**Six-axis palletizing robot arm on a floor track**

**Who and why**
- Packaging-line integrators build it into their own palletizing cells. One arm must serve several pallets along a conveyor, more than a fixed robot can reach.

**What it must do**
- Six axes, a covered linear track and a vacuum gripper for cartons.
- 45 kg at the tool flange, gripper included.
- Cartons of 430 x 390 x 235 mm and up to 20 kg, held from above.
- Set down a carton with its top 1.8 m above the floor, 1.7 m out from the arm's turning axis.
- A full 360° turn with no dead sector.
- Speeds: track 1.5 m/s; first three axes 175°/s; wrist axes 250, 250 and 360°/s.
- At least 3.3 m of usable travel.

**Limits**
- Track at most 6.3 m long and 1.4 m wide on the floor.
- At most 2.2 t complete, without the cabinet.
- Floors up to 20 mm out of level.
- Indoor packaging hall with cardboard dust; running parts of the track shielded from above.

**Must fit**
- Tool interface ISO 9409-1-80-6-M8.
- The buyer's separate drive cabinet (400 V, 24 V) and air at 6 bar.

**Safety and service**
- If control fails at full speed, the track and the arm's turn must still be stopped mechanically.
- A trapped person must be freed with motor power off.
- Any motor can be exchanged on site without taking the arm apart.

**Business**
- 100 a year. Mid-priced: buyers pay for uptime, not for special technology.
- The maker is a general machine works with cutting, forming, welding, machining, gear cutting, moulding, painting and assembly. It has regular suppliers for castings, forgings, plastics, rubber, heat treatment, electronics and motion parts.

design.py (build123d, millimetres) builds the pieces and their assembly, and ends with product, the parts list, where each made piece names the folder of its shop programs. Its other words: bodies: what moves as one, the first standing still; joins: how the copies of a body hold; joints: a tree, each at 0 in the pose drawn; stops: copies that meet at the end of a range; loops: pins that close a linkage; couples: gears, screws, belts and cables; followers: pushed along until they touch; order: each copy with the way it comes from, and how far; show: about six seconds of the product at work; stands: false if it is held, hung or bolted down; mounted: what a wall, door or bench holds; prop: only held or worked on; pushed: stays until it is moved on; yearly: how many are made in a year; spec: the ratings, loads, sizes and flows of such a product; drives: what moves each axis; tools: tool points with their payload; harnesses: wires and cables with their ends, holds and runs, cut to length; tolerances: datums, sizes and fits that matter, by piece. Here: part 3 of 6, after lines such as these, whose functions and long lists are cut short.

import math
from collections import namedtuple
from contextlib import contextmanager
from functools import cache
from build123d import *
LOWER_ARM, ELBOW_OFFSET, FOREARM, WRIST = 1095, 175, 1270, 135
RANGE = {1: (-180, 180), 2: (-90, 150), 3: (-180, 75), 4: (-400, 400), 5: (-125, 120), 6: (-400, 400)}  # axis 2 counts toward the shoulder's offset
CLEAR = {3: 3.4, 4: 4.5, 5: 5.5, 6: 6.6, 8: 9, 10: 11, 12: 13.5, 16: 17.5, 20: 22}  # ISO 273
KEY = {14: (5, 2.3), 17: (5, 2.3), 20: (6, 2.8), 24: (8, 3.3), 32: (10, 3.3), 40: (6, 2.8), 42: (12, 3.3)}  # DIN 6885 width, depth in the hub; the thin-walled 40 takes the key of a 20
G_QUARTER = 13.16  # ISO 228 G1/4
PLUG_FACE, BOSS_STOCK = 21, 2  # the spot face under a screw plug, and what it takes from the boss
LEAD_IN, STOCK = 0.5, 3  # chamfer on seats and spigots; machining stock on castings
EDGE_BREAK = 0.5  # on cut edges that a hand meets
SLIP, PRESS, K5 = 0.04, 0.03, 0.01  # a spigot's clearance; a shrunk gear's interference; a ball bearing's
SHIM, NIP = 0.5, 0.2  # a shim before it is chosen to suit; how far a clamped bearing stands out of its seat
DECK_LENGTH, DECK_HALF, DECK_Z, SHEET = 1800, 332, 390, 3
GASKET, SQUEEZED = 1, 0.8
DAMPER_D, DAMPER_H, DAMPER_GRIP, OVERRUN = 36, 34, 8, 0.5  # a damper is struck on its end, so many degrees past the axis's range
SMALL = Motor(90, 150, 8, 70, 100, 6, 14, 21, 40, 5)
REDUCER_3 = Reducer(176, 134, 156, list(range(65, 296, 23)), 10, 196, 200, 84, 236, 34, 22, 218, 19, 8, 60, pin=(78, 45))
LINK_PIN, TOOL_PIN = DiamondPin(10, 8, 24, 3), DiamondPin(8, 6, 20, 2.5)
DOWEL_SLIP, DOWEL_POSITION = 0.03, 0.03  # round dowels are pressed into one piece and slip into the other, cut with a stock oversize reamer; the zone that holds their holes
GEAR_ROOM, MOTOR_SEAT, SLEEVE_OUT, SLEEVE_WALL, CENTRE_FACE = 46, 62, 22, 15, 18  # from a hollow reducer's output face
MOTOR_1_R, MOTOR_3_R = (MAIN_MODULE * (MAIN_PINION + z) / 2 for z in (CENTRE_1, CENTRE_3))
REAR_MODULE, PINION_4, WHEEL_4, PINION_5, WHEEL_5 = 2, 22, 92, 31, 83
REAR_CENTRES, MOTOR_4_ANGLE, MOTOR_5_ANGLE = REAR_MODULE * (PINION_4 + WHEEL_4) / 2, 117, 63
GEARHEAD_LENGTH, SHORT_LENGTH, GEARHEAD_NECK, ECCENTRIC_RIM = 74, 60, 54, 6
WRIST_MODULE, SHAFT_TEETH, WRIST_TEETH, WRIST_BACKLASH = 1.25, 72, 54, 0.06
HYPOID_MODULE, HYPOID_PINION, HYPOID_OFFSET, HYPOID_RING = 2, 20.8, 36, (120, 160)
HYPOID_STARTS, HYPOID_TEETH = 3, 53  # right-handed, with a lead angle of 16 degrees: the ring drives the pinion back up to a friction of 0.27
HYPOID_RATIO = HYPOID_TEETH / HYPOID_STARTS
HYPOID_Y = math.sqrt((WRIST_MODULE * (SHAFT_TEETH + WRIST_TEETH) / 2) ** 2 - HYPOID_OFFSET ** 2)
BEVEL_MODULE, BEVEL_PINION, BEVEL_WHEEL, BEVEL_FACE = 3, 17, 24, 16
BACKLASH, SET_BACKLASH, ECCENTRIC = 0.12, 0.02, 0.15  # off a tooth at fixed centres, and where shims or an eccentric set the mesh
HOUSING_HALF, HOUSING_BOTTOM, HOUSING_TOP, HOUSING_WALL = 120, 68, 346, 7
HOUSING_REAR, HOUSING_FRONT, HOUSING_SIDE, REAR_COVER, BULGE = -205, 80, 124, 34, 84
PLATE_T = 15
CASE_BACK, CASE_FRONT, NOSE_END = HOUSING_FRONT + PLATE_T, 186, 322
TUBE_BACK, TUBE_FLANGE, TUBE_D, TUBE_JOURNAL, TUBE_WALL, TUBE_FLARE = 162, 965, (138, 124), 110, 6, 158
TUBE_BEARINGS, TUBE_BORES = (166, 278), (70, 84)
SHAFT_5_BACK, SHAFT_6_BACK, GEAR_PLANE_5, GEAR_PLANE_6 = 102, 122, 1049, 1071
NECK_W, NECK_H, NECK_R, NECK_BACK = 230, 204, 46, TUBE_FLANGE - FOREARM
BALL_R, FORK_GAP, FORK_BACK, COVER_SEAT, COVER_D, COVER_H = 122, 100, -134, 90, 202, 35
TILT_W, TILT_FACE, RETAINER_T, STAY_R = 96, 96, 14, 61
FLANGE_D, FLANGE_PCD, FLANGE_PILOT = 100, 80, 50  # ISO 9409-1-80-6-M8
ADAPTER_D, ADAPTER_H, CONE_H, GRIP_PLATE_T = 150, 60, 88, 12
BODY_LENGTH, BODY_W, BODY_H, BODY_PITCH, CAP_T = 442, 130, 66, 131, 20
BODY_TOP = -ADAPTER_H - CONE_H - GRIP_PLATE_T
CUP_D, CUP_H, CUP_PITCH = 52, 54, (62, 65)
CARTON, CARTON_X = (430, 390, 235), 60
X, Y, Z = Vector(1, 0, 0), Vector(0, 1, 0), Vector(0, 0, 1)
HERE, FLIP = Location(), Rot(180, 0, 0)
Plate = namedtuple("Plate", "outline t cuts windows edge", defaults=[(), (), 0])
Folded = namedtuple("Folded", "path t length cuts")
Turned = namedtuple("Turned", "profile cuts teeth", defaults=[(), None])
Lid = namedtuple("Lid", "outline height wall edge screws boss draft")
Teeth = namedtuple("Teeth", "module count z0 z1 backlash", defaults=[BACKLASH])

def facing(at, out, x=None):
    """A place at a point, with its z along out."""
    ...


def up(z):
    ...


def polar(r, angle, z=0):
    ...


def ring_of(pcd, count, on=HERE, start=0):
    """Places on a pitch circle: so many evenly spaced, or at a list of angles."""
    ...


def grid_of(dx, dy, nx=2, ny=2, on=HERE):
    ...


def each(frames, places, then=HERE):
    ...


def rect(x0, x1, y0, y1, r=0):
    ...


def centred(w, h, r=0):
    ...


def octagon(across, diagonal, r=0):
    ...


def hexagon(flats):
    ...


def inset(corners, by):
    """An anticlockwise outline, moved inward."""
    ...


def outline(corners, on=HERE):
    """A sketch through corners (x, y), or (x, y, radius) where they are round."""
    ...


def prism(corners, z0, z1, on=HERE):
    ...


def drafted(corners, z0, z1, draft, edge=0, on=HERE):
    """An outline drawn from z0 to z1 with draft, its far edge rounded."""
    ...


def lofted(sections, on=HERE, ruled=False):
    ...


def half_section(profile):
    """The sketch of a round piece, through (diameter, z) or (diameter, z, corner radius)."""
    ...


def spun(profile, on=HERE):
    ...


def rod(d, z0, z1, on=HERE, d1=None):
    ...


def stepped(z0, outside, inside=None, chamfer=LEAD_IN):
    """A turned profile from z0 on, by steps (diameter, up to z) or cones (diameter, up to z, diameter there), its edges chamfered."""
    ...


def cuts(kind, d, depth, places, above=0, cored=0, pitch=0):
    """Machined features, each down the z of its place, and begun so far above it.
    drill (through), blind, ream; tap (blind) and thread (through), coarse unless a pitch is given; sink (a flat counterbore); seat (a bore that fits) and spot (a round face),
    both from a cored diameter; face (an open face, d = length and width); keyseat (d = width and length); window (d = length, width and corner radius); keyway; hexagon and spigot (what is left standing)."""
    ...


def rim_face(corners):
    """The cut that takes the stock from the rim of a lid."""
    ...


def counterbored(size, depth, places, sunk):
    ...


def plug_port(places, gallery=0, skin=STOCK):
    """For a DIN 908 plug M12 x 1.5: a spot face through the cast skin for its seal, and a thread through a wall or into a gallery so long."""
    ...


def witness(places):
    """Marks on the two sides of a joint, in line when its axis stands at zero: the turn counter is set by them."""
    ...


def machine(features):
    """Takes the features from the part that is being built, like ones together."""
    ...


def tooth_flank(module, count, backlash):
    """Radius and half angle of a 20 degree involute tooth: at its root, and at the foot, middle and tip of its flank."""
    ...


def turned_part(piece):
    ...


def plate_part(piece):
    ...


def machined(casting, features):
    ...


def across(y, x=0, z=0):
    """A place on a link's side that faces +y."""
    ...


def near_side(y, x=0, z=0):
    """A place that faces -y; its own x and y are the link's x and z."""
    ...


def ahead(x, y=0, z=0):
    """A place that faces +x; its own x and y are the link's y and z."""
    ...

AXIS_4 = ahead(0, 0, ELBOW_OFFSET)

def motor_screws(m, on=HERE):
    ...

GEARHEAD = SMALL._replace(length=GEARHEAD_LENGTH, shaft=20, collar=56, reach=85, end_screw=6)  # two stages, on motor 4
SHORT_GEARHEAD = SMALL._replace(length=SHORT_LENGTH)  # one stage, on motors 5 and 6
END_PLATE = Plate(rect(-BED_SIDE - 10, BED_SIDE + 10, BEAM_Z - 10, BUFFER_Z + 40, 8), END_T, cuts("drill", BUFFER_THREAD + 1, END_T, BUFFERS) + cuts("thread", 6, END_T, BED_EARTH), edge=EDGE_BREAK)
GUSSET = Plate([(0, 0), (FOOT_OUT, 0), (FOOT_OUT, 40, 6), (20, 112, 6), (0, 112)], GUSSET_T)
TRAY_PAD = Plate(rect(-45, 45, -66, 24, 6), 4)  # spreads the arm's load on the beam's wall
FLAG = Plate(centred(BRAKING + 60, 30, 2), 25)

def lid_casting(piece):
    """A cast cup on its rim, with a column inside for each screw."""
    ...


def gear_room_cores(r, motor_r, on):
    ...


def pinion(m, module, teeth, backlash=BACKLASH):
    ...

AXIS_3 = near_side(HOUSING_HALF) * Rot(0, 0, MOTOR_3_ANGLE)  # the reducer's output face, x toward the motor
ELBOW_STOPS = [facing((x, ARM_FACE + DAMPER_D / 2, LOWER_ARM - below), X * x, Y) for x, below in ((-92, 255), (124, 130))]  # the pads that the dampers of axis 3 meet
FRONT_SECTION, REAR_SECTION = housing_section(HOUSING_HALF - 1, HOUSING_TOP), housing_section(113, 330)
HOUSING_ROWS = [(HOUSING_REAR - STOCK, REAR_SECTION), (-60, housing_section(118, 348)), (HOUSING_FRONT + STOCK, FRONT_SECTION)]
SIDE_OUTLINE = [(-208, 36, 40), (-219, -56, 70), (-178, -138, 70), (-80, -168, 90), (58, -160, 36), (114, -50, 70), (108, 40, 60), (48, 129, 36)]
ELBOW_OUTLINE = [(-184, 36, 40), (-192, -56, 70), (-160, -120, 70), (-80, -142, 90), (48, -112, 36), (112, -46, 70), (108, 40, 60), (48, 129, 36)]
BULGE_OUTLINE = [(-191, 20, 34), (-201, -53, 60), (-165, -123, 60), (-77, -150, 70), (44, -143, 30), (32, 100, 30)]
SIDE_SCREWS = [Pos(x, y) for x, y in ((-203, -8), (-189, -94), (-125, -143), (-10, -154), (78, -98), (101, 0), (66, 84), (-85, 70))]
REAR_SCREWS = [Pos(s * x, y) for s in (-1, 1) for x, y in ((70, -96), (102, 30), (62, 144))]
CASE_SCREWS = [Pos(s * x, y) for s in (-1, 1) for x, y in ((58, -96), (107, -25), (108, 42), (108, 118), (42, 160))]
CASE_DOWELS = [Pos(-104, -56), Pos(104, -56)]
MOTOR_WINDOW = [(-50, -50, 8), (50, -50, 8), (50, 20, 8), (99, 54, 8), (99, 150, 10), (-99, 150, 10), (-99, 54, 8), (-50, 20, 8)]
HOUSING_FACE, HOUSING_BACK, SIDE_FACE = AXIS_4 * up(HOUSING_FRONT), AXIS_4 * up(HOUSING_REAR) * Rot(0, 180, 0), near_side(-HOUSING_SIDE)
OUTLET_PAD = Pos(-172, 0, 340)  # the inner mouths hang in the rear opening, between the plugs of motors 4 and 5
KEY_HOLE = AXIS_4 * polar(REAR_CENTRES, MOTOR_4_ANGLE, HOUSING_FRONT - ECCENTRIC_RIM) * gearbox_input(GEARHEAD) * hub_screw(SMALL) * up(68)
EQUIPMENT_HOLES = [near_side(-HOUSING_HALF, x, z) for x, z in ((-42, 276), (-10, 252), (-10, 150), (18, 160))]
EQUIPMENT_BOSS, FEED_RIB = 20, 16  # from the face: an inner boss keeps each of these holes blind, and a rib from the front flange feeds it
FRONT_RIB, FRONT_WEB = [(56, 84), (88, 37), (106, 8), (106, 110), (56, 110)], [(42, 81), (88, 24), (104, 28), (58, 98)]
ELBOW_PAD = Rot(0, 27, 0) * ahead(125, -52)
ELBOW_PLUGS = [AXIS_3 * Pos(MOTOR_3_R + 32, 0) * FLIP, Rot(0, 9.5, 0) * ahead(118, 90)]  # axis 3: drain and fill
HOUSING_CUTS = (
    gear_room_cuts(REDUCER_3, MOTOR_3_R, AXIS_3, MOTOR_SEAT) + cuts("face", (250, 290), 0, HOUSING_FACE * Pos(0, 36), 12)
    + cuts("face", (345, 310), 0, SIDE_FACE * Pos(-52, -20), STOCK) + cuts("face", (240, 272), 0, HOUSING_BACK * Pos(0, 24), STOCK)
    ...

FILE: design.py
@cache
def arm_housing_casting():
    elbow = lofted([(-HOUSING_SIDE - 115, ELBOW_OUTLINE), (STOCK, SIDE_OUTLINE)], SIDE_FACE)
    with BuildPart() as room:
        add(lofted([(z, inset(corners, HOUSING_WALL)) for z, corners in HOUSING_ROWS], AXIS_4))
        add(prism(centred(400, 400), HOUSING_REAR + 18, HOUSING_FRONT - 24, AXIS_4), mode=Mode.INTERSECT)
        add(lofted([(-HOUSING_SIDE - 106, inset(ELBOW_OUTLINE, HOUSING_WALL)), (-18, inset(SIDE_OUTLINE, HOUSING_WALL + 3))], SIDE_FACE))
        add(prism(rect(-96, 0, -92, 92, 12), 56, 84))
        add([rod(188, 0, MOTOR_SEAT + STOCK, AXIS_3), prism(octagon(138, 162, 12), 0, MOTOR_SEAT + STOCK, AXIS_3 * Pos(MOTOR_3_R, 0))], mode=Mode.SUBTRACT)
        add([prism(FRONT_RIB, 0, 2 * HOUSING_HALF, near_side(HOUSING_HALF)), prism(FRONT_WEB, 0, MOTOR_SEAT + STOCK, near_side(HOUSING_HALF))], mode=Mode.SUBTRACT)
        for hole in EQUIPMENT_HOLES:
            add([rod(16, -EQUIPMENT_BOSS, 0, hole, 20), prism(rect(0, HOUSING_FRONT - hole.position.X, -FEED_RIB / 2, FEED_RIB / 2), -FEED_RIB, 0, hole)], mode=Mode.SUBTRACT)
        add(prism(inset(SIDE_OUTLINE, 18), -20, 5, SIDE_FACE))
        add([rod(24, 120, 300, p) for p in ring_of(REDUCER_3.ring, REDUCER_3.ring_angles, AXIS_3)])  # room for the key over the reducer's screws
        add([prism(MOTOR_WINDOW, -26, 10, HOUSING_FACE), prism(inset(REAR_SECTION, 19), -20, 5, HOUSING_BACK)])
        add([rod(18, -27, -2, HOUSING_FACE * p) for p in CASE_SCREWS[::5]] + [rod(24, -32, 0, ELBOW_PLUGS[1])], mode=Mode.SUBTRACT)  # bosses for the two lowest screws and the plug
        add(gear_room_cores(REDUCER_3, MOTOR_3_R, AXIS_3))
    with BuildPart() as housing:
        add(lofted(HOUSING_ROWS, AXIS_4))
        add(elbow.fillet(12, elbow.edges().group_by(Axis.Y)[-1]))
        add([rod(194, -STOCK, 20, AXIS_3), rod(100, -1, 20, AXIS_3 * Pos(MOTOR_3_R, 0)), rod(30, -20, BOSS_STOCK, ELBOW_PLUGS[1], 26), rod(32, -6, BOSS_STOCK, KEY_HOLE, 27)])
        add([drafted(centred(33, 61, 16), -7, BOSS_STOCK, 8, on=OUTLET_PAD)] + [rod(26, -6, 0, p, 20) for p in EQUIPMENT_HOLES])
        add(drafted(centred(84, 52, 8), -14, 0, 8, 2, ELBOW_PAD))
        add(room.part, mode=Mode.SUBTRACT)
    return housing.part


def make_arm_housing():
    return machined(arm_housing_casting(), HOUSING_CUTS)


REAR_LID = Lid(REAR_SECTION, REAR_COVER, 5, 20, REAR_SCREWS, 24, 14)
REAR_COVER_CUTS = rim_face(REAR_SECTION) + cuts("sink", 17, REAR_COVER - 14, each(up(REAR_COVER), REAR_SCREWS)) + cuts("drill", CLEAR[6], 0, REAR_SCREWS, 14)
SIDE_COVER_CUTS = rim_face(SIDE_OUTLINE) + cuts("sink", 12, 0, each(up(9), SIDE_SCREWS), 12) + cuts("drill", CLEAR[6], 0, SIDE_SCREWS, 9)
REAR_GASKET = Plate(REAR_SECTION, GASKET, cuts("drill", CLEAR[6], 0, REAR_SCREWS, GASKET), [inset(REAR_SECTION, 19)])
SIDE_GASKET = Plate(SIDE_OUTLINE, GASKET, cuts("drill", CLEAR[6], 0, SIDE_SCREWS, GASKET), [inset(SIDE_OUTLINE, 18)])


def make_rear_cover():
    return machined(lid_casting(REAR_LID), REAR_COVER_CUTS)


def side_cover_casting():
    with BuildPart() as cover:
        add(drafted(SIDE_OUTLINE, -STOCK, 10, 3, 3))
        add(drafted(BULGE_OUTLINE, 5, BULGE, 3, 20))
        add([lofted([(BULGE - 2, rect(-125, 0, y - 8, y + 8, 3)), (BULGE + 13, rect(-22, -1, y - 4, y + 4, 3))], ruled=True) for y in (12, -108)])  # ribs
        add(drafted([(-12, -122, 6), (18, -122, 6), (10, 58, 6), (-20, 48, 6)], BULGE - 4, BULGE + 14, 6, 2))
        add(drafted(inset(BULGE_OUTLINE, 5), -STOCK - 1, BULGE - 6, 3, 15), mode=Mode.SUBTRACT)
    return cover.part


def make_side_cover():
    return machined(side_cover_casting(), SIDE_COVER_CUTS)


# ================================================================ gear case and forearm: z runs along axis 4 from the elbow
WRIST_MOTORS = {4: polar(REAR_CENTRES, MOTOR_4_ANGLE, HOUSING_FRONT), 5: polar(REAR_CENTRES, MOTOR_5_ANGLE, HOUSING_FRONT), 6: up(HOUSING_FRONT)}
ON_MOTOR_PLATE = each(up(PLATE_T - HOUSING_FRONT), list(WRIST_MOTORS.values()))
GEARHEADS = {4: (GEARHEAD, WRIST_MOTORS[4] * up(-ECCENTRIC_RIM)), 5: (SHORT_GEARHEAD, WRIST_MOTORS[5]), 6: (SHORT_GEARHEAD, WRIST_MOTORS[6])}
ECCENTRIC_D, PLATE_SCREWS = 78, [Pos(s * x, y) for s in (-1, 1) for x, y in ((92, -80), (108, 80))]
# With the gears in mesh and the motor's screws slack, a pin in the ring's rim turns it to set the backlash of axis 4.
# The motor's screws then clamp the rim, and a set screw keeps the setting while they are out.
OFF_CENTRE = Rot(0, 0, MOTOR_4_ANGLE + 90) * Pos(-ECCENTRIC, 0)
RING_LOCK = Pos((WRIST_MOTORS[4] * OFF_CENTRE).position) * across(ECCENTRIC_D / 2, 0, PLATE_T / 2 - HOUSING_FRONT)
ECCENTRIC_RING = Turned(stepped(-ECCENTRIC_RIM, [(92, 0), (ECCENTRIC_D - SLIP, PLATE_T)], [(SMALL.pilot - 2, PLATE_T)]),
                        cuts("seat", SMALL.pilot, PLATE_T + ECCENTRIC_RIM, Pos(ECCENTRIC, 0, -ECCENTRIC_RIM) * FLIP, cored=SMALL.pilot - 3)
                        + cuts("blind", 3, 6, [Rot(0, 0, a) * ahead(46, 0, -ECCENTRIC_RIM / 2) for a in range(0, 360, 45)]))
MOTOR_PLATE = Plate(FRONT_SECTION, PLATE_T, cuts("seat", SMALL.pilot, PLATE_T, each(ON_MOTOR_PLATE[1:], [up(-PLATE_T) * FLIP]), cored=SMALL.pilot - 4) + cuts("thread", 6, PLATE_T, each(ON_MOTOR_PLATE, motor_screws(SMALL)))
                    + cuts("seat", ECCENTRIC_D, PLATE_T, ON_MOTOR_PLATE[0] * OFF_CENTRE * up(-PLATE_T) * FLIP, cored=ECCENTRIC_D - 4) + cuts("thread", 6, 1, RING_LOCK, 31) + counterbored(6, PLATE_T, each(HERE, PLATE_SCREWS, FLIP), 7)
                    + cuts("drill", CLEAR[8], 0, CASE_SCREWS, PLATE_T) + cuts("ream", 8, 0, CASE_DOWELS, PLATE_T))
CASE_SEAT = CASE_BACK + 34  # under the screws' heads
CASE_DAMPERS = [(up(LOWER_ARM) * Rot(0, end + side * OVERRUN, 0) * AXIS_4).inverse() * pad * up(DAMPER_H) * FLIP for pad, end, side in zip(ELBOW_STOPS, RANGE[3], (-1, 1))]
CASE_PAD, CASE_PAD_HOLES = facing((-HOUSING_HALF - 6, 10, 113), -X), grid_of(112, 0, 2, 1)
SYNC_PAD, SYNC_SCREWS = facing((-94, 0, 308), -X, Z), grid_of(0, 18, 1, 2)
SYNC_PLATE = Plate([(-8, -16, 3), (32, -16, 3), (32, -4), (26, 0), (32, 4), (32, 16, 3), (-8, 16, 3)], SHEET, cuts("drill", CLEAR[4], 0, SYNC_SCREWS, SHEET))  # its notch is the mark of axis 4
CASE_CLAMP = facing((0, HOUSING_TOP - ELBOW_OFFSET + 3, 136), Y, Z)
CASE_PLUGS = [polar(96, 222, 292), near_side(-128, 20, 140)]
CASE_CUTS = (
    cuts("face", (250, 290), 0, Pos(0, 32, CASE_BACK) * FLIP, STOCK) + cuts("spot", 190, 0, up(TUBE_BEARINGS[0]) * FLIP, STOCK, 136) + cuts("seat", 150, 25, up(TUBE_BEARINGS[0]) * FLIP, cored=138)
    + cuts("spot", 196, 0, up(NOSE_END), STOCK, 136) + cuts("seat", 150, NOSE_END - TUBE_BEARINGS[1], up(NOSE_END), cored=138)
    + cuts("sink", 15, 0, each(up(CASE_SEAT), CASE_SCREWS), STOCK) + cuts("drill", CLEAR[8], CASE_SEAT - CASE_BACK + 1, each(up(CASE_BACK), CASE_SCREWS, FLIP))
    + cuts("ream", 8 + DOWEL_SLIP, 12, each(up(CASE_BACK), CASE_DOWELS, FLIP)) + cuts("tap", 8, 15, CASE_DAMPERS) + cuts("tap", 8, 13, CASE_CLAMP) + cuts("tap", 6, 15, each(up(CASE_BACK), PLATE_SCREWS, FLIP))
    + plug_port(CASE_PLUGS[0], 72, 34) + plug_port(CASE_PLUGS[1], 36)
    + cuts("tap", 10, 12, each(CASE_PAD, CASE_PAD_HOLES)) + cuts("tap", 4, 8, each(SYNC_PAD, SYNC_SCREWS)))


@cache
def gear_case_casting():
    with BuildPart() as case:
        add(lofted([(CASE_BACK - STOCK, FRONT_SECTION), (164, inset(FRONT_SECTION, 3)), (CASE_FRONT, inset(FRONT_SECTION, 18))], ruled=True))
        add(lofted([(CASE_FRONT - 2, rect(-99, 99, -86, 146, 62)), (CASE_FRONT + 16, rect(-96, 96, -88, 116, 80)), (CASE_FRONT + 60, centred(184, 184, 90))]))  # flare into the nose
        revolve(half_section([(0, 160), (206, 160), (204, 204, 60), (178, 290), (182, 294, 2), (180, NOSE_END + STOCK), (0, NOSE_END + STOCK)]), Axis.Z)
        add([rod(36, -130, 0, CASE_PLUGS[0], 28), rod(44, -28, BOSS_STOCK, CASE_PLUGS[1], 38), rod(36, -12, 0, CASE_CLAMP, 32)])
        add([drafted(centred(148, 32, 15), -12, 0, 8, 2, CASE_PAD), drafted(centred(24, 38, 4), -8, 0, 5, on=SYNC_PAD)])
        add(drafted(rect(-20, 40, 196, 268, 14), 70, 152, 4, 5, near_side(0)))  # calibration lug
        for screw in CASE_SCREWS:  # scallops
            at = screw.position
            add(drafted(rect(-10, 40, -11, 11, 10), CASE_FRONT + 60, CASE_SEAT + STOCK, 1, on=screw * Rot(0, 0, math.degrees(math.atan2(0, at.X) if abs(at.X) > 100 else math.atan2(at.Y, 0)))), mode=Mode.SUBTRACT)
        lugs = [prism([(-56, 0), (-56, -50), (-28, -50, 10), (20, -24, 8), (20, 0)], -21, 21, p * near_side(0)) for p in CASE_DAMPERS]
        add([lug.cut(*[rod(19, CASE_SEAT, NOSE_END, p) for p in CASE_SCREWS]) for lug in lugs])  # they back the dampers
        revolve(half_section([(0, 80), (197, 80), (194, TUBE_BEARINGS[0] - STOCK), (138, TUBE_BEARINGS[0] - STOCK), (138, 200), (166, 206, 6), (160, 264, 6), (138, 269), (138, 340), (0, 340)]), Axis.Z, mode=Mode.SUBTRACT)
        add(drafted(rect(-95, 95, 30, 147, 40), 80, 150, 1, 6), mode=Mode.SUBTRACT)
        add(drafted(rect(-90, 90, 40, 143, 36), 140, CASE_FRONT - 9, 1, 6).cut(rod(178, 100, 200)), mode=Mode.SUBTRACT)
        add([rod(60, 0, 94, WRIST_MOTORS[4], 56), rod(20, -142, -70, CASE_PLUGS[0], 16)], mode=Mode.SUBTRACT)
    return case.part


def make_gear_case():
    return machined(gear_case_casting(), CASE_CUTS)


NECK_OUTLINE, NECK_SCREWS = centred(NECK_W, NECK_H, NECK_R), grid_of(128, 172)
WHEEL_SCREWS, CARRIER_SCREWS = ring_of(90, 8), ring_of(130, 4, start=45)
NECK_DOWELS, SLEEVE_BORE = grid_of(0, 176, 1, 2), 118
FLANGE_T, SPIGOT = 24, 12
TUBE_END = TUBE_FLANGE + SPIGOT
TUBE_TURNED = [(TUBE_JOURNAL - 1, TUBE_BACK), (TUBE_JOURNAL, TUBE_BACK + LEAD_IN), (TUBE_JOURNAL, TUBE_BEARINGS[1] + 25), (SLEEVE_BORE - 1, TUBE_BEARINGS[1] + 25),
               (SLEEVE_BORE + 2 * PRESS, TUBE_BEARINGS[1] + 26), (SLEEVE_BORE + 2 * PRESS, NOSE_END + 3), (TUBE_FLARE + 2, NOSE_END + 3)]
SEAL_SLEEVE = Turned(stepped(TUBE_BEARINGS[1] + 26, [(125, NOSE_END + 3)], [(SLEEVE_BORE, NOSE_END + 3)], 1))  # hard and ground, for the lip of the oil seal
TUBE_FACED = [(TUBE_JOURNAL - 1, TUBE_END), (TUBE_JOURNAL - SLIP, TUBE_END - LEAD_IN), (TUBE_JOURNAL - SLIP, TUBE_FLANGE), (280, TUBE_FLANGE)]

TUBE_CUTS = (cuts("tap", 8, 18, each(up(TUBE_BACK), WHEEL_SCREWS, FLIP)) + cuts("tap", 6, 12, each(up(TUBE_FLANGE), CARRIER_SCREWS)) + cuts("ream", 8, FLANGE_T, each(up(TUBE_FLANGE), NECK_DOWELS))
             + cuts("drill", CLEAR[12], FLANGE_T, each(up(TUBE_FLANGE), NECK_SCREWS)))


@cache
def forearm_tube_casting():
    rear, front, back = *TUBE_D, TUBE_FLANGE - FLANGE_T
    with BuildPart() as tube:
        revolve(half_section([(0, TUBE_BACK - STOCK), (116, TUBE_BACK - STOCK), (116, 296), (rear, 304), (rear, NOSE_END - 4), (TUBE_FLARE, NOSE_END), (TUBE_FLARE, 331, 2), (rear, 356, 60), (front, back - 22, 40), (170, back + 1), (116, back + 1), (116, TUBE_END + STOCK), (0, TUBE_END + STOCK)]), Axis.Z)
        add(drafted(NECK_OUTLINE, TUBE_FLANGE + STOCK, back, 1.5, 6))
        revolve(half_section([(0, 150), (TUBE_BORES[0], 150), (TUBE_BORES[0], 190), (88, 204), (88, 310), (rear - 2 * TUBE_WALL - 1, 350), (front - 2 * TUBE_WALL, back - 16), (TUBE_BORES[1], back + 14), (TUBE_BORES[1], 990), (0, 990)]), Axis.Z, mode=Mode.SUBTRACT)
    return tube.part


def make_forearm_tube():
    with BuildPart() as tube:
        add(forearm_tube_casting())
        revolve(half_section([(0, TUBE_BACK)] + TUBE_TURNED + [(TUBE_FLARE + 2, 150), (0, 150)]), Axis.Z, mode=Mode.SUBTRACT)
        revolve(half_section([(0, TUBE_END)] + TUBE_FACED + [(280, 990), (0, 990)]), Axis.Z, mode=Mode.SUBTRACT)
        machine(TUBE_CUTS)
    return tube.part


def keyseat(d, z, length):
    return cuts("keyseat", (KEY[d][0], length), KEY[d][0] - KEY[d][1] + 0.3, facing((d / 2, 0, z), X, Z), above=0.1)


AXIS_4_PINION, AXIS_5_PINION = pinion(GEARHEAD, REAR_MODULE, PINION_4, SET_BACKLASH), pinion(SHORT_GEARHEAD, REAR_MODULE, PINION_5)  # both pass the motor plate's bores
WHEEL_BACK = 132
AXIS_4_WHEEL = Turned(  # the hollow shaft's rear bearing floats in it
    stepped(WHEEL_BACK, [(REAR_MODULE * (WHEEL_4 + 2), 158), (124, TUBE_BEARINGS[0] - SHIM)], [(62 + 2 * K5, WHEEL_BACK + 14), (55, WHEEL_BACK + 23), (48, TUBE_BACK), (TUBE_JOURNAL + SLIP, TUBE_BEARINGS[0] - SHIM)]),
    counterbored(8, TUBE_BACK - WHEEL_BACK, each(up(WHEEL_BACK), WHEEL_SCREWS, FLIP), 9), Teeth(REAR_MODULE, WHEEL_4, WHEEL_BACK, 158, SET_BACKLASH))
AXIS_5_WHEEL = Turned(stepped(SHAFT_5_BACK, [(REAR_MODULE * (WHEEL_5 + 2), 118), (56, WHEEL_BACK - 2), (48, WHEEL_BACK)], [(40 - 2 * PRESS, WHEEL_BACK)]),
                      cuts("keyway", 40, WHEEL_BACK - SHAFT_5_BACK, up(WHEEL_BACK)), Teeth(REAR_MODULE, WHEEL_5, SHAFT_5_BACK, 118))
SHAFT_GEAR_D, WRIST_FACE, CARRIER_END = WRIST_MODULE * (SHAFT_TEETH + 2), 12, GEAR_PLANE_5 - 8
SHAFT_5_END, SHAFT_6_END = GEAR_PLANE_6 - 2, GEAR_PLANE_6 + 20
SHAFT_NOSE = SHAFT_5_END - 7  # the centre shaft's bearing is glued in here, clear of the shrunk gear
# Lip seals on both long shafts keep the oil of the gear case and of the wrist out of the tube; the shafts are hardened and ground for them.
OUTER_SEALS, INNER_SEALS, TRACK_GRIND = [up(WHEEL_BACK + 23) * FLIP, up(CARRIER_END - 21)], [up(SHAFT_6_BACK + 30) * FLIP, up(SHAFT_NOSE - 5)], 0.1
HOLLOW_SHAFT = Turned(stepped(SHAFT_5_BACK, [(40 + K5, WHEEL_BACK + 12), (42 - TRACK_GRIND, CARRIER_END - 12), (40 + K5, SHAFT_NOSE - 1), (38, SHAFT_5_END)],
                              [(28, SHAFT_6_BACK + 30), (26, SHAFT_NOSE - 5), (28, SHAFT_NOSE), (30 + SLIP, SHAFT_5_END)], 0.3),
                      keyseat(40, SHAFT_5_BACK + 14, 16) + keyseat(40, GEAR_PLANE_5 + 2, 16))
COUPLING_BORE = SMALL.shaft + 0.02  # the gearhead's shaft is slid into it by hand
STEADY = (SHAFT_6_BACK + SHAFT_5_END) / 2  # a bush here lifts the centre shaft's whirling speed from 2800 to over 6000 rpm; it runs at up to 1700
CENTRE_SHAFT = Turned(stepped(SHAFT_6_BACK, [(COUPLING_BORE + PRESS, SHAFT_6_BACK + 22), (20 - TRACK_GRIND, SHAFT_NOSE), (17, SHAFT_6_END - 1)]),
                      keyseat(14, SHAFT_6_BACK + 11, 16) + keyseat(17, SHAFT_6_END - 12, 16) + cuts("tap", 6, 15, up(SHAFT_6_END - 1)))
COUPLING = Turned(stepped(SHAFT_5_BACK, [(26, SHAFT_6_BACK + 22)], [(COUPLING_BORE, SHAFT_6_BACK + 22)]), cuts("keyway", SMALL.shaft, 42, up(SHAFT_6_BACK + 22)))
SHAFT_GEAR_TEETH = Teeth(WRIST_MODULE, SHAFT_TEETH, 0, WRIST_FACE, WRIST_BACKLASH)
HOLLOW_SHAFT_GEAR = Turned(stepped(-8, [(48, -7), (54, 0), (SHAFT_GEAR_D, WRIST_FACE)], [(40 - PRESS, WRIST_FACE)]), cuts("keyway", 40, 20, up(WRIST_FACE)), SHAFT_GEAR_TEETH)
CENTRE_SHAFT_GEAR = Turned(stepped(-2, [(22, 0), (SHAFT_GEAR_D, WRIST_FACE), (32, 20)], [(17 + K5, 20)]), cuts("keyway", 17, 22, up(20)), SHAFT_GEAR_TEETH)
WRIST_GEAR_HUB = (-16, 50)  # it slides on to its key, and a nut draws it against the bearings
WRIST_GEAR = Turned(stepped(WRIST_GEAR_HUB[0], [(31, 0), (WRIST_MODULE * (WRIST_TEETH + 2), WRIST_FACE), (31, WRIST_GEAR_HUB[1])], [(20, WRIST_GEAR_HUB[1])]),
                    cuts("keyway", 20, WRIST_GEAR_HUB[1] - WRIST_GEAR_HUB[0], up(WRIST_GEAR_HUB[1])), Teeth(WRIST_MODULE, WRIST_TEETH, 0, WRIST_FACE, WRIST_BACKLASH))
CARRIER_KEEPER_SCREWS = ring_of(73, 4)
CARRIER_KEEPER = Plate(84, SHEET, cuts("drill", 57, 0, HERE, SHEET) + cuts("drill", CLEAR[5], 0, CARRIER_KEEPER_SCREWS, SHEET))  # the front bearing alone locates the hollow shaft
SHAFT_CARRIER = Turned(stepped(TUBE_FLANGE, [(146, TUBE_FLANGE + 10), (118, TUBE_END + 8), (84, CARRIER_END)], [(TUBE_JOURNAL, TUBE_END + 1), (48, CARRIER_END - 21), (55, CARRIER_END - 12), (62, CARRIER_END)]),
                       cuts("drill", CLEAR[6], 10, each(up(TUBE_FLANGE), CARRIER_SCREWS, FLIP)) + cuts("tap", 5, 11, each(up(CARRIER_END), CARRIER_KEEPER_SCREWS)))

# ================================================================ wrist: its centre is the origin, x runs along the forearm
CHEEKS = [HERE, Rot(180, 0, 0)]  # the side of axis 5, and that of axis 6
SIDE_SHAFT = ahead(0, HYPOID_Y, -HYPOID_OFFSET)
SIDE_BEARING, SIDE_NEEDLE, PINION_HEAD = GEAR_PLANE_5 + WRIST_GEAR_HUB[1] - FOREARM, -106, (-83, -47)
SIDE_NUT, SIDE_COLLAR = GEAR_PLANE_5 + WRIST_GEAR_HUB[0] - FOREARM, SIDE_BEARING + 30
SIDE_BORES, KEEPER_T, KEEPER_SUNK = each(CHEEKS, [SIDE_SHAFT * up(SIDE_BEARING) * FLIP]), 14, 8
KEEPER_SCREWS = [Pos(22.5, -25.5), Pos(-25.5, -25.5), Pos(-25.5, 22.5)]
KEEPER_FACE = ring_of(40, (0, 45, 90)) + [Pos(-24, -24)] + [Pos(*p[::side]) for p in ((-9, -24), (6, -24), (20, -24), (20, -12)) for side in (1, -1)]  # faced by plunges, deep in the neck
BEARING_KEEPER = Plate(  # takes the hypoid pinion's thrust, 10.4 kN at the motor's peak; each screw is preloaded to 16 kN
    [(-35, -35, 10), (32, -35, 10), (32, 32, 32), (-35, 32, 10)], KEEPER_T, cuts("drill", 44, 0, HERE, KEEPER_T) + counterbored(8, KEEPER_T, each(up(KEEPER_T), KEEPER_SCREWS), KEEPER_SUNK))
FORK_SEAL, FORK_BEARING, FORK_HUB, FORK_CORED = 52, 62, 79, 66  # along axis 5: the seal's shoulder, the bearing's, the hub's face; the cast hole
COVER_SCREWS, TRUNNION_SCREWS, RING_SCREWS = ring_of(184, 8), ring_of(48, 8, start=22.5), ring_of(134, 8)
NECK_FACE = ahead(NECK_BACK) * Rot(0, 180, 0)
WRIST_CLAMP = Pos(NECK_BACK + 20, -24, NECK_H / 2)
NECK_PLUGS = [across(NECK_W / 2 + 1, -236, z) for z in (-44, 44)]
NECK_HOLES = [across(NECK_W / 2 + 4, -205, z) for z in (-18, 18)]
WRIST_ROWS = [(NECK_BACK + 20, centred(228, 192, 48)), (-230, centred(229, 186, 54)), (-165, centred(228, 192, 66)), (-95, centred(206, 216, 76)), (-10, centred(168, 234, 66))]
WRIST_CUTS = (
    cuts("face", (240, 214), 0, NECK_FACE, STOCK) + cuts("tap", 12, 24, each(NECK_FACE, NECK_SCREWS)) + cuts("ream", 8 + DOWEL_SLIP, 11, each(NECK_FACE, NECK_DOWELS))
    + cuts("sink", 32, NIP, each(SIDE_BORES, KEEPER_FACE), STOCK) + cuts("sink", 27, PINION_HEAD[1] + 2 - SIDE_BEARING, SIDE_BORES) + cuts("sink", 42, 32, SIDE_BORES)
    + cuts("bore", 52, 30, SIDE_BORES, STOCK) + cuts("bore", 32, SIDE_NEEDLE + 20 - SIDE_COLLAR, each(SIDE_BORES, [up(-30)])) + cuts("tap", 8, 21, each(SIDE_BORES, KEEPER_SCREWS))
    + cuts("spot", COVER_D + 4, 0, each(CHEEKS, [across(COVER_SEAT)]), 18, 160) + cuts("seat", 168, COVER_SEAT - FORK_HUB, each(CHEEKS, [across(COVER_SEAT)]), cored=162)
    + cuts("spot", 104, 0, each(CHEEKS, [across(FORK_HUB)]), STOCK, FORK_CORED - 2) + cuts("seat", 85, FORK_HUB - FORK_BEARING, each(CHEEKS, [across(FORK_HUB)]), cored=FORK_CORED)
    + cuts("seat", 72, FORK_BEARING - FORK_SEAL, each(CHEEKS, [across(FORK_BEARING)]), cored=FORK_CORED)
    + cuts("tap", 5, 11, each(each(CHEEKS, [across(COVER_SEAT)]), COVER_SCREWS)) + plug_port(each(CHEEKS, NECK_PLUGS)) + cuts("tap", 8, 11, WRIST_CLAMP)
    + cuts("tap", 5, 6, each(CHEEKS, NECK_HOLES)) + witness(Pos(0, FORK_GAP / 2 + 5, BALL_R - 7)))


def ball(half, edge_r, middle_r):
    """A crowned drum about y."""
    side = Edge.make_three_point_arc((-edge_r, -half, 0), (-middle_r, 0, 0), (-edge_r, half, 0))
    rest = Wire.make_polygon([(-edge_r, half, 0), (0, half, 0), (0, -half, 0), (-edge_r, -half, 0)], close=False)
    return Solid.revolve(Face(Wire([side, *rest.edges()])), 360, Axis.Y)


def tool_relief(wall=0):
    """Where the rotary union lies at the ends of axis 5."""
    return [rod(ADAPTER_D + 3 + 2 * wall, WRIST - 12 - wall, WRIST + 70, Rot(0, end, 0) * ahead(0) * Rot(0, 0, math.copysign(90, end))) for end in RANGE[5]]


@cache
def wrist_housing_casting():
    with BuildPart() as room:
        add(lofted([(x, inset(corners, 7)) for x, corners in WRIST_ROWS], ahead(0)))
        add(prism(rect(FORK_BACK - 7, 50, -57, 57, 8), -150, 150), mode=Mode.SUBTRACT)
        add(tool_relief(7), mode=Mode.SUBTRACT)
        add(prism(centred(300, 300), NECK_BACK + 29, -45, ahead(0)), mode=Mode.INTERSECT)
        add(prism([(s * x, s * y, r) for s in (1, -1) for x, y, r in ((-107.5, -73, 37), (-50, -73, 8), (-40, -78, 8), (40, -78, 8), (50, -73, 8), (107.5, -73, 37))], -34, 10, NECK_FACE))
        add([rod(25, -34, 0, p) for p in each(NECK_FACE, NECK_SCREWS)], mode=Mode.SUBTRACT)
        for cheek in CHEEKS:
            add(rod(222, 74, 130, cheek * across(0)), mode=Mode.SUBTRACT)
            add(rod(112, 40, 130, cheek * across(0)), mode=Mode.SUBTRACT)  # the hub is whole all round
            add(prism(rect(-36, 50, -34, 36, 11), SIDE_BEARING - STOCK, SIDE_COLLAR + 8, cheek * SIDE_SHAFT), mode=Mode.SUBTRACT)  # bosses for the hypoid pinion's bearings
            add(rod(46, SIDE_COLLAR, PINION_HEAD[1], cheek * SIDE_SHAFT), mode=Mode.SUBTRACT)
    with BuildPart() as housing:
        add(lofted(WRIST_ROWS, ahead(0)))
        add(drafted(NECK_OUTLINE, NECK_BACK - STOCK, NECK_BACK + 34, 0, 3, ahead(0)))
        add(ball(COVER_SEAT + STOCK, COVER_D / 2, BALL_R))
        add([rod(31, -8, BOSS_STOCK, p, 26) for p in each(CHEEKS, NECK_PLUGS)] + [rod(18, -8, 0, p, 13) for p in each(CHEEKS, NECK_HOLES)])
        add(prism(centred(NECK_W + 3, 194, 52), NECK_BACK + 42, NECK_BACK + 52, ahead(0)))
        add([prism([(-190, 110), (-190, 114), (-180, 118, 6), (-122, 111, 6), (-112, 104), (-122, 104)], z - 3, z + 3, cheek) for cheek in CHEEKS for z in (-24, 24)])  # ribs
        add(prism(rect(FORK_BACK, 200, -FORK_GAP / 2, FORK_GAP / 2, 3), -150, 150), mode=Mode.SUBTRACT)
        add(tool_relief(), mode=Mode.SUBTRACT)
        add(room.part, mode=Mode.SUBTRACT)
        add([spun([(0, 40), (FORK_CORED, 40), (FORK_CORED, FORK_HUB + STOCK), (100, FORK_HUB + STOCK), (104, 56, 2), (166, 56, 2), (166, FORK_HUB + 1), (162, FORK_HUB + STOCK), (162, 120), (0, 120)], cheek * across(0)) for cheek in CHEEKS], mode=Mode.SUBTRACT)
        add([prism(centred(40, 20, 3), 44, 90, Pos(0, y)) for y in (-63, 63)])  # ribs feed the hubs as they freeze
        add([spun(stepped(SIDE_BEARING - 2 * STOCK, [(36, SIDE_COLLAR - STOCK), (21, PINION_HEAD[1])]), cheek * SIDE_SHAFT) for cheek in CHEEKS], mode=Mode.SUBTRACT)  # the pinions' bores are cored
    return housing.part


def make_wrist_housing():
    return machined(wrist_housing_casting(), WRIST_CUTS)


WRIST_COVER = Turned([(0, COVER_H - 6), (84, COVER_H - 6), (154, 17), (162, 7), (162, -4), (167, -4), (167.8, -3.6), (167.8, 0), (COVER_D, 0), (COVER_D, 3), (168, 21, 60), (92, COVER_H - 1), (90, COVER_H), (0, COVER_H)],
                     cuts("sink", 10, 0, each(up(4), COVER_SCREWS), 16) + cuts("drill", CLEAR[5], 0, COVER_SCREWS, 4))

BEVEL_FRONT, BEVEL_BACK, BEVEL_BORE = ({BEVEL_PINION: a, BEVEL_WHEEL: b} for a, b in ((24.5, 18), (38.5, 40.5), (17, 24)))  # the hexagon bores are pressed on
TRUNNION_FRONT, TRUNNION_FACE, TRUNNION_SEAT, TRUNNION_END = BEVEL_BACK[BEVEL_PINION] + SHIM + 4, 49, 84, 86.5
JOURNAL_D, JOURNAL_NOSE, JOURNAL_ENDS = 60, 56.5, (TRUNNION_FACE + 4, FORK_HUB + SHIM)  # hard and ground; a cone leads the seal's lip on to it
JOURNAL = [(36 - SLIP, TRUNNION_FACE), (JOURNAL_NOSE, JOURNAL_ENDS[0], JOURNAL_D), (JOURNAL_D, JOURNAL_ENDS[1])]
SEAL_TRACK = [(JOURNAL_NOSE, TRUNNION_FACE)] + [(JOURNAL_D, z) for z in JOURNAL_ENDS]
TRUNNION_BORE, RACEWAY_D, RACEWAY_END = 26, 19.98, TRUNNION_END + SHIM + 4
RING_SEAT, RING_BACK, TRUNNION_DOWELS = 95, 101, ring_of(48, 4)
RING_SHIM = Plate(148, SHIM, cuts("drill", HYPOID_RING[0] + 0.2, 0, HERE, SHIM) + cuts("drill", CLEAR[6], 0, RING_SCREWS, SHIM))
RING_HUB = [(HYPOID_RING[0] - SLIP, RING_SEAT + SHIM), (148, RING_BACK)]
RING_HOLES = cuts("drill", CLEAR[6], RING_BACK - RING_SEAT, each(up(RING_BACK), RING_SCREWS))
GEAR_TRUNNION = Turned(stepped(TRUNNION_FRONT, JOURNAL + [(68, RACEWAY_END)] + RING_HUB, [(TRUNNION_BORE, RING_BACK)]),
                       counterbored(6, RING_BACK - TRUNNION_FACE, each(up(RING_BACK), TRUNNION_SCREWS), RING_BACK - TRUNNION_SEAT) + RING_HOLES + cuts("ream", 6, 10, each(up(TRUNNION_FACE), TRUNNION_DOWELS, FLIP)))
HOLLOW_TRUNNION = Turned(stepped(TRUNNION_FRONT, JOURNAL + [(68, TRUNNION_END)], [(TRUNNION_BORE, TRUNNION_END)]),
                         counterbored(6, TRUNNION_END - TRUNNION_FACE, each(up(TRUNNION_END), TRUNNION_SCREWS), TRUNNION_END - TRUNNION_SEAT))


def bevel_seat(count, shoulder, screw):
    """The hexagon and the tapped end of a shaft, for its bevel gear."""
    end = up(BEVEL_FRONT[count] + 0.5) * FLIP
    return cuts("hexagon", BEVEL_BORE[count] + 2 * K5, shoulder - end.position.Z, end) + cuts("tap", screw, 2.5 * screw, end)


CROSS_SHAFT = Turned(stepped(BEVEL_FRONT[BEVEL_PINION] + 0.5, [(RACEWAY_D, RACEWAY_END)] + RING_HUB), RING_HOLES + bevel_seat(BEVEL_PINION, BEVEL_BACK[BEVEL_PINION], 6))
TOOL_SCREWS, TOOL_DOWEL = ring_of(FLANGE_PCD, 6, start=30), Pos(FLANGE_PCD / 2, 0)
FLANGE_BEARING, FLANGE_BORE, RETAINER_SPIGOT = BEVEL_BACK[BEVEL_WHEEL] + SHIM, 75, 5
ROLLER_FRONT, RETAINER_H = TILT_FACE - RETAINER_SPIGOT, RETAINER_T + RETAINER_SPIGOT
ROLLER_D, ROLLER_BACK = 80, ROLLER_FRONT - 13  # the crossed roller bearing
TOOL_FLANGE = Turned(stepped(BEVEL_FRONT[BEVEL_WHEEL] + 0.5, [(28, FLANGE_BEARING + 0.5), (45, FLANGE_BEARING + 17), (50, ROLLER_FRONT), (JOURNAL_D, WRIST - 18), (FLANGE_D, WRIST)], [(0, WRIST - 7), (FLANGE_PILOT, WRIST)]),
                     cuts("thread", 8, 18, each(up(WRIST), TOOL_SCREWS)) + cuts("ream", 8, 11, up(WRIST) * TOOL_DOWEL) + bevel_seat(BEVEL_WHEEL, FLANGE_BEARING + 0.5, 8) + witness(across(FLANGE_D / 2, 0, WRIST - 12)))
FLANGE_SPACER = Turned(stepped(FLANGE_BEARING + 16, [(57, ROLLER_BACK)], [(50.1, ROLLER_BACK)]))
RETAINER_SCREWS = grid_of(52, 112)
TILT_MOUTH, RING_GROOVE = ahead(TILT_FACE - NIP), ahead(TILT_FACE - 1.6)
BEARING_RETAINER = Plate(  # its spigot centres the seal in the bearing's own seat, and nips the outer ring
    centred(92, 138, 22), RETAINER_H,
    cuts("face", (96, 142), 0, FLIP, 1) + cuts("spigot", ROLLER_D - SLIP, RETAINER_SPIGOT, FLIP) + cuts("seat", 72, RETAINER_H - 2, FLIP, cored=FORK_CORED) + cuts("drill", FORK_CORED, RETAINER_H, FLIP)
    + counterbored(8, RETAINER_T, each(up(RETAINER_H), RETAINER_SCREWS), 8) + cuts("thread", 6, RETAINER_T, Pos(0, -STAY_R, RETAINER_H)) + witness(facing((-46, 0, RETAINER_H - RETAINER_T / 2), -X)))
TRUNNION_FACES = each(CHEEKS, [across(TRUNNION_FACE)])
TILT_CUTS = (
    cuts("face", (110, 160), 0, TILT_MOUTH, STOCK) + cuts("spot", ROLLER_D + 5.5, 0, RING_GROOVE, 1.6, 69) + cuts("seat", ROLLER_D, RING_GROOVE.position.X - ROLLER_BACK, RING_GROOVE, cored=69)
    + cuts("bore", FLANGE_BORE, ROLLER_BACK - 17, ahead(ROLLER_BACK), cored=69) + cuts("tap", 8, 16, each(TILT_MOUTH, RETAINER_SCREWS))
    + cuts("spot", 72, 0, TRUNNION_FACES, STOCK) + cuts("seat", 36, 11, TRUNNION_FACES) + cuts("thread", 6, 11, each(TRUNNION_FACES, TRUNNION_SCREWS))
    + cuts("ream", 6 + DOWEL_SLIP, 11, each(TRUNNION_FACES[0], TRUNNION_DOWELS)) + witness(Pos(0, TILT_W / 2 - 6, BALL_R - 5)))


@cache
def tilt_housing_casting():
    with BuildPart() as pocket:
        revolve(half_section([(0, 3), (218, 3, 4), (222, 60), (0, 60)]), Axis.Z)
        add(drafted([(-47, -47, 46), (68, -47, 6), (68, -130), (130, -130), (130, 130), (68, 130), (68, 47, 6), (-47, 47, 46)], 0, 70, 2), mode=Mode.SUBTRACT)
    with BuildPart() as housing:
        add(ball(TILT_W / 2, BALL_R - 6, BALL_R - 1))
        add(prism(centred(200, 200), STOCK, 50, TILT_MOUTH), mode=Mode.SUBTRACT)
        add([pocket.part.moved(cheek * across(0)) for cheek in CHEEKS], mode=Mode.SUBTRACT)
        add([rod(68, -4, STOCK, p, 66) for p in TRUNNION_FACES])
        add([prism(centred(80, 62, 5), -31, 30, ahead(0)), rod(69, 14, 110, ahead(0))], mode=Mode.SUBTRACT)
    return housing.part


def make_tilt_housing():
    return machined(tilt_housing_casting(), TILT_CUTS)


RING_CUTS, HYPOID_KEY = cuts("tap", 6, 8, each(up(RING_SEAT), RING_SCREWS)), keyseat(20, (SIDE_NUT + SIDE_BEARING) / 2, 16)
HYPOID_PITCH, HYPOID_TIP, HYPOID_STUD = math.pi * HYPOID_MODULE, HYPOID_PINION + 2 * HYPOID_MODULE, (SIDE_NUT - 14, SIDE_NUT + 1)
HYPOID_LEAD = HYPOID_STARTS * HYPOID_PITCH


def thread_half(r):
    """Half the width of the hypoid pinion's tooth at a radius."""
    return HYPOID_PITCH / 4 - (r - HYPOID_PINION / 2) * math.tan(math.radians(20))


def ring_flank(r, height, side):
    """The point on one side of a tooth space, at a radius and a height over the pinion's axis: as far as the turning pinion reaches."""
    def swept(aside):
        y = HYPOID_OFFSET - aside
        x = -math.sqrt(r ** 2 - y ** 2)
        turn = math.atan2(aside, height) - (x - side * (thread_half(math.hypot(aside, height)) + SET_BACKLASH)) * math.tau / HYPOID_LEAD
        return math.degrees(math.atan2(y, x) - turn / HYPOID_RATIO)

    return polar(r, (min if side > 0 else max)(swept(k / 10) for k in range(-90, 91)), HYPOID_Y + height).position


def make_hypoid_ring():
    (bore, outside), levels = HYPOID_RING, []
    for depth in (-1.1, -0.65, -0.2, 0.25, 0.75, 1.25):
        left, right = ([ring_flank(bore / 2 - 0.5 + (outside - bore + 2) * k / 10, HYPOID_PINION / 2 + depth * HYPOID_MODULE, side) for k in range(6)] for side in (1, -1))
        levels.append(Wire([Edge.make_spline(left), Edge.make_line(left[-1], right[-1]), Edge.make_spline(right[::-1]), Edge.make_line(right[0], left[0])]))
    with BuildPart() as ring:
        revolve(half_section(stepped(HYPOID_Y + HYPOID_PINION / 2 - HYPOID_MODULE, [(outside, RING_SEAT)], [(bore, RING_SEAT)], 0)), Axis.Z)
        with PolarLocations(0, HYPOID_TEETH):
            add(Solid.make_loft(levels), mode=Mode.SUBTRACT)
        machine(RING_CUTS)
    return ring.part


def make_hypoid_pinion():
    root, tip = HYPOID_PINION / 2 - 1.25 * HYPOID_MODULE, HYPOID_TIP / 2 + 0.4
    space = [(root, thread_half(root)), (tip, thread_half(tip)), (tip, HYPOID_PITCH - thread_half(tip)), (root, HYPOID_PITCH - thread_half(root))]
    turn = Solid.sweep(outline(space, Plane.XZ.location), Edge.make_helix(HYPOID_LEAD, HYPOID_LEAD, root), is_frenet=True)
    steps = [(16, HYPOID_STUD[1]), (RACEWAY_D, SIDE_BEARING), (20 + K5, SIDE_COLLAR), (30, SIDE_COLLAR + 7), (RACEWAY_D + 5, PINION_HEAD[0] - 1), (HYPOID_TIP, PINION_HEAD[1])]
    with BuildPart() as shaft:
        revolve(half_section(stepped(HYPOID_STUD[0], steps)), Axis.Z)
        for k in range(math.ceil((PINION_HEAD[1] - PINION_HEAD[0]) / HYPOID_LEAD)):
            for start in range(HYPOID_STARTS):
                add(turn.moved(up(PINION_HEAD[0] + k * HYPOID_LEAD) * Rot(0, 0, 360 * (PINION_HEAD[0] / HYPOID_LEAD + start / HYPOID_STARTS))), mode=Mode.SUBTRACT)
        machine(HYPOID_KEY)
    return shaft.part


def make_bevel_gear(count, mate, phase):
    """A straight bevel gear with its apex at the origin and a hexagon bore; the wheel's tips are turned to pass its bearing's seat."""
    cone, pitch, front, rear = math.atan2(count, mate), BEVEL_MODULE * count / 2, BEVEL_FRONT[count], BEVEL_BACK[count]
    virtual, small = pitch / math.cos(cone), 1 - BEVEL_FACE * math.sin(cone) / pitch
    back = Plane((pitch - virtual * math.cos(cone), 0, pitch / math.tan(cone) + virtual * math.sin(cone)), x_dir=(math.cos(cone), 0, -math.sin(cone)), z_dir=(math.sin(cone), 0, math.cos(cone)))
    flank = tooth_flank(BEVEL_MODULE, count / math.cos(cone), SET_BACKLASH)
    ends = []
    for share in (1, small):
        rise, fall = ([back.from_local_coords((r * math.cos(a), side * r * math.sin(a), 0)) * share for r, a in [(flank[0][0] - 1, flank[0][1])] + flank[1:]] for side in (-1, 1))
        ends.append(Wire([Edge.make_line(*rise[:2]), Edge.make_three_point_arc(*rise[1:]), Edge.make_line(rise[3], fall[3]), Edge.make_three_point_arc(*fall[:0:-1]), Edge.make_line(fall[1], fall[0]), Edge.make_line(fall[0], rise[0])]))
    root = back.from_local_coords((virtual - 1.25 * BEVEL_MODULE, 0, -0.2))
    hub = [(2 * root.X, rear - 2), (54, rear - 2), (54, rear)] if count > mate else [(2 * root.X, rear)]
    with BuildPart() as gear:
        revolve(half_section([(0, front), (2 * root.X * front / root.Z, front), (2 * root.X, root.Z), *hub, (0, rear)]), Axis.Z)
        with PolarLocations(0, count, phase * 360 / count):
            add(Solid.make_loft(ends, True))
        add(rod(FLANGE_BORE - 0.4, 0, rear + 1), mode=Mode.INTERSECT)
        extrude(outline(hexagon(BEVEL_BORE[count])), rear, dir=Z, mode=Mode.SUBTRACT)
    return gear.part


# ================================================================ gripper: the tool flange's face is its origin, z points up
CONE_SCREWS, CONE_DOWEL, CONE_Z, CONE_FLANGE, CONE_PILOT = ring_of(160, 4, start=45), Pos(-80, 0), -ADAPTER_H - CONE_H, 14, 110  # the gripper comes off as a whole, by these four screws
UNION_STAY, UNION_SEAT, UNION_BAND = Pos(-STAY_R, 0), -33, -42  # the stay, which ties the stator to the wrist
UNION_INLETS, UNION_OUTLETS = [across(88, x, -28) for x in (-11, 11)], [Rot(0, 0, a) * ahead(64, 0, -51) for a in (-30, 30)]
TOOL_CONE = Turned(stepped(CONE_Z - 5, [(CONE_PILOT - 3 * SLIP, CONE_Z), (178, CONE_Z + CONE_FLANGE), (142, -ADAPTER_H - 18, 108), (108, -ADAPTER_H)], [(100, -ADAPTER_H - 26), (FLANGE_PILOT, -ADAPTER_H)]),
                   cuts("drill", CLEAR[8], 26, each(up(-ADAPTER_H), TOOL_SCREWS)) + cuts("drill", CLEAR[8], CONE_FLANGE, each(up(CONE_Z), CONE_SCREWS, FLIP))
                   + cuts("ream", TOOL_PIN.shank, 26, up(-ADAPTER_H) * TOOL_DOWEL) + cuts("ream", 8, CONE_FLANGE, up(CONE_Z) * CONE_DOWEL * FLIP))
BODIES, BODY_SCREWS = grid_of(0, BODY_PITCH, 1, 3, up(BODY_TOP)), grid_of(320, 96, on=Pos(10, 0))
EJECTOR, EJECTOR_SCREWS, VACUUM_PORT = Pos(140, 0), grid_of(60, 56), Pos(110, 0)
LINK_PORTS, VALVE_PORTS = grid_of(0, 30, 1, 2, Pos(-198, 0)), [near_side(-53, 75, 34), across(53, 75, 34)]
CUPS = grid_of(*CUP_PITCH, 7, 2, up(-BODY_H) * FLIP)
CAP_SCREWS = grid_of(BODY_W - 16, BODY_H - 16)
BODY_ENDS = [Rot(0, 0, a) * ahead(BODY_LENGTH / 2, 0, -BODY_H / 2) for a in (0, 180)]
FINGERS, FINGER_SCREWS = [Pos(x, 0, CONE_Z) for x in (-112, 204)], grid_of(20, 0, 2, 1, Pos(0, -176))
GRIPPER_PLATE = Plate(rect(-172, 226, -198, 198, 10), GRIP_PLATE_T,
                      cuts("seat", CONE_PILOT, GRIP_PLATE_T, FLIP, cored=CONE_PILOT - 4) + cuts("ream", 8, 0, CONE_DOWEL, GRIP_PLATE_T)
                      + cuts("thread", 8, 0, CONE_SCREWS, GRIP_PLATE_T) + cuts("drill", CLEAR[6], 0, each(grid_of(0, BODY_PITCH, 1, 3), BODY_SCREWS), GRIP_PLATE_T)
                      + cuts("sink", 24, 1.6, VACUUM_PORT * FLIP) + cuts("drill", 16, 0, VACUUM_PORT, GRIP_PLATE_T)
                      + cuts("thread", 5, 0, each(EJECTOR, EJECTOR_SCREWS) + each(up(-CONE_Z), each(FINGERS, FINGER_SCREWS)), GRIP_PLATE_T),
                      [rect(-120, 120, y, y + 56, 20) for y in (-158, 102)], EDGE_BREAK)
GROOVE = [(BODY_W / 2, 4), (BODY_W / 2 - 2, 5), (BODY_W / 2 - 2, 11), (BODY_W / 2, 12)]
BODY_SECTION = centred(BODY_W, BODY_H)[:2] + GROOVE + centred(BODY_W, BODY_H)[2:] + [(-x, y) for x, y in GROOVE[::-1]]
BODY_CHAMBER = [(x * a, y * b) for x, y, flip in ((1, -1, 1), (1, 1, -1), (-1, 1, 1), (-1, -1, -1)) for a, b in ((49, 26), (52, 20), (60, 17))[::flip]]
BODY_CUTS = (cuts("thread", G_QUARTER, 7, CUPS + LINK_PORTS + [VACUUM_PORT]) + cuts("thread", 6, 9, BODY_SCREWS) + cuts("tap", 5, 14, each(BODY_ENDS, CAP_SCREWS)))
END_CAP = Plate(centred(BODY_W, BODY_H), CAP_T, counterbored(5, CAP_T, each(up(CAP_T), CAP_SCREWS), 6))
CAP_GASKET = Plate(centred(BODY_W, BODY_H, 4), GASKET, cuts("drill", CLEAR[5], 0, CAP_SCREWS, GASKET), [centred(96, 46, 6)])
CARTON_GUIDE = Folded([(-205, -205), (-205, 0), (-164, 0)], 5, 40, cuts("drill", CLEAR[5], 0, FINGER_SCREWS, 5))


def union_race(gap):
    return [(102 + gap, UNION_BAND + gap), (102 + gap, -30), (108 + gap, -26), (108 + gap, -18), (102 + gap, -14), (102 + gap, -2)]


def make_union_rotor():
    below, above = [(36, -ADAPTER_H - 4), (FLANGE_PILOT - SLIP, -ADAPTER_H - 4), (FLANGE_PILOT - SLIP, -ADAPTER_H), (108, -ADAPTER_H), (108, UNION_BAND)], [(FLANGE_D, 0), (FLANGE_PILOT - SLIP, 0), (FLANGE_PILOT - SLIP, 5), (36, 5)]
    with BuildPart() as rotor:
        revolve(half_section(below + union_race(0) + above), Axis.Z)
        add([rod(12, -12, 0, p) for p in UNION_OUTLETS])
        machine(cuts("drill", CLEAR[8], ADAPTER_H, TOOL_SCREWS) + cuts("ream", TOOL_PIN.shank, 11, TOOL_DOWEL) + cuts("ream", TOOL_PIN.head, 11, TOOL_DOWEL * up(-ADAPTER_H) * FLIP))
    return rotor.part


def make_union_stator():
    """Its x is the z of the tilt housing."""
    top = WRIST - TILT_FACE - RETAINER_T
    with BuildPart() as stator:
        revolve(half_section(union_race(0.1) + [(ADAPTER_D - 12, -2), (ADAPTER_D - 12, -14), (ADAPTER_D, -14, 1), (ADAPTER_D, UNION_BAND + 0.1, 1)]), Axis.Z)
        add([rod(14, -4, top, UNION_STAY), prism(rect(-22, 22, 66, 80, 3), -39, -17)] + [rod(12, -9, 0, p) for p in UNION_INLETS])
        machine(counterbored(6, top - UNION_BAND, [UNION_STAY * up(UNION_BAND) * FLIP], UNION_SEAT - UNION_BAND))
    return stator.part


def make_gripper_body():
    middle = ahead(0, 0, -BODY_H / 2)
    with BuildPart() as body:
        extrude(outline(BODY_SECTION, middle), BODY_LENGTH / 2, both=True)
        extrude(outline(BODY_CHAMBER, middle), BODY_LENGTH / 2, both=True, mode=Mode.SUBTRACT)
        machine(BODY_CUTS)
    return body.part


def make_suction_cup():
    folds = [(CUP_D - 4, 24), (30, 30), (CUP_D - 4, 36), (30, 43), (CUP_D, CUP_H)]
    return turned_part(Turned([(17.4, 14), (26, 14), (28, 18)] + folds + [(d - 5, z) for d, z in folds[::-1]] + [(22, 20), (17.4, 20)]))


def make_cup_valve():
    """The cup's fitting, with the seat of the ball that shuts an uncovered port."""
    return turned_part(Turned(stepped(-7, [(G_QUARTER, 0), (28, 14), (18, 20)], [(4, 0), (9, 14), (5, 20)], 0)))


def make_ejector():
    with BuildPart() as ejector:
        extrude(outline(centred(100, 68, 4)), 4, dir=Z)
        add(drafted(centred(100, 42, 4), 4, 52, 0, 3))
        add(spun(stepped(20, [(24, 30), (40, 130)], chamfer=3), near_side(0, 0, 28)))  # silencer
        add(rod(16, 0, 30, EJECTOR.inverse() * VACUUM_PORT), mode=Mode.SUBTRACT)
        machine(cuts("drill", CLEAR[5], 0, EJECTOR_SCREWS, 4))
    return ejector.part


def make_ejector_valve():
    with BuildPart() as valve:
        add(drafted(rect(50, 100, -45, 45, 4), 1, 50, 0, 3))
        add([rod(12, -8, 0, p) for p in VALVE_PORTS])
        add([drafted(rect(60, 90, y - 11, y + 11, 3), 48, 62, 0, 2) for y in (-15, 15)])  # the coils for suction and blow-off
    return valve.part


def make_o_ring(bore):
    with BuildPart() as ring:
        Torus(bore / 2 + 1, 1)
    return ring.part


def make_carton():
    with BuildPart() as carton:
        Box(*CARTON, align=(Align.CENTER, Align.CENTER, Align.MAX))
        fillet(carton.edges(), 3)
    return carton.part


# ================================================================ the cut, bent and turned pieces, from their tables above
def make_end_plate():
    return plate_part(END_PLATE)


def make_foot_gusset():
    return plate_part(GUSSET)


def make_limit_flag():
    return plate_part(FLAG)

def make_tray_pad():
    return plate_part(TRAY_PAD)
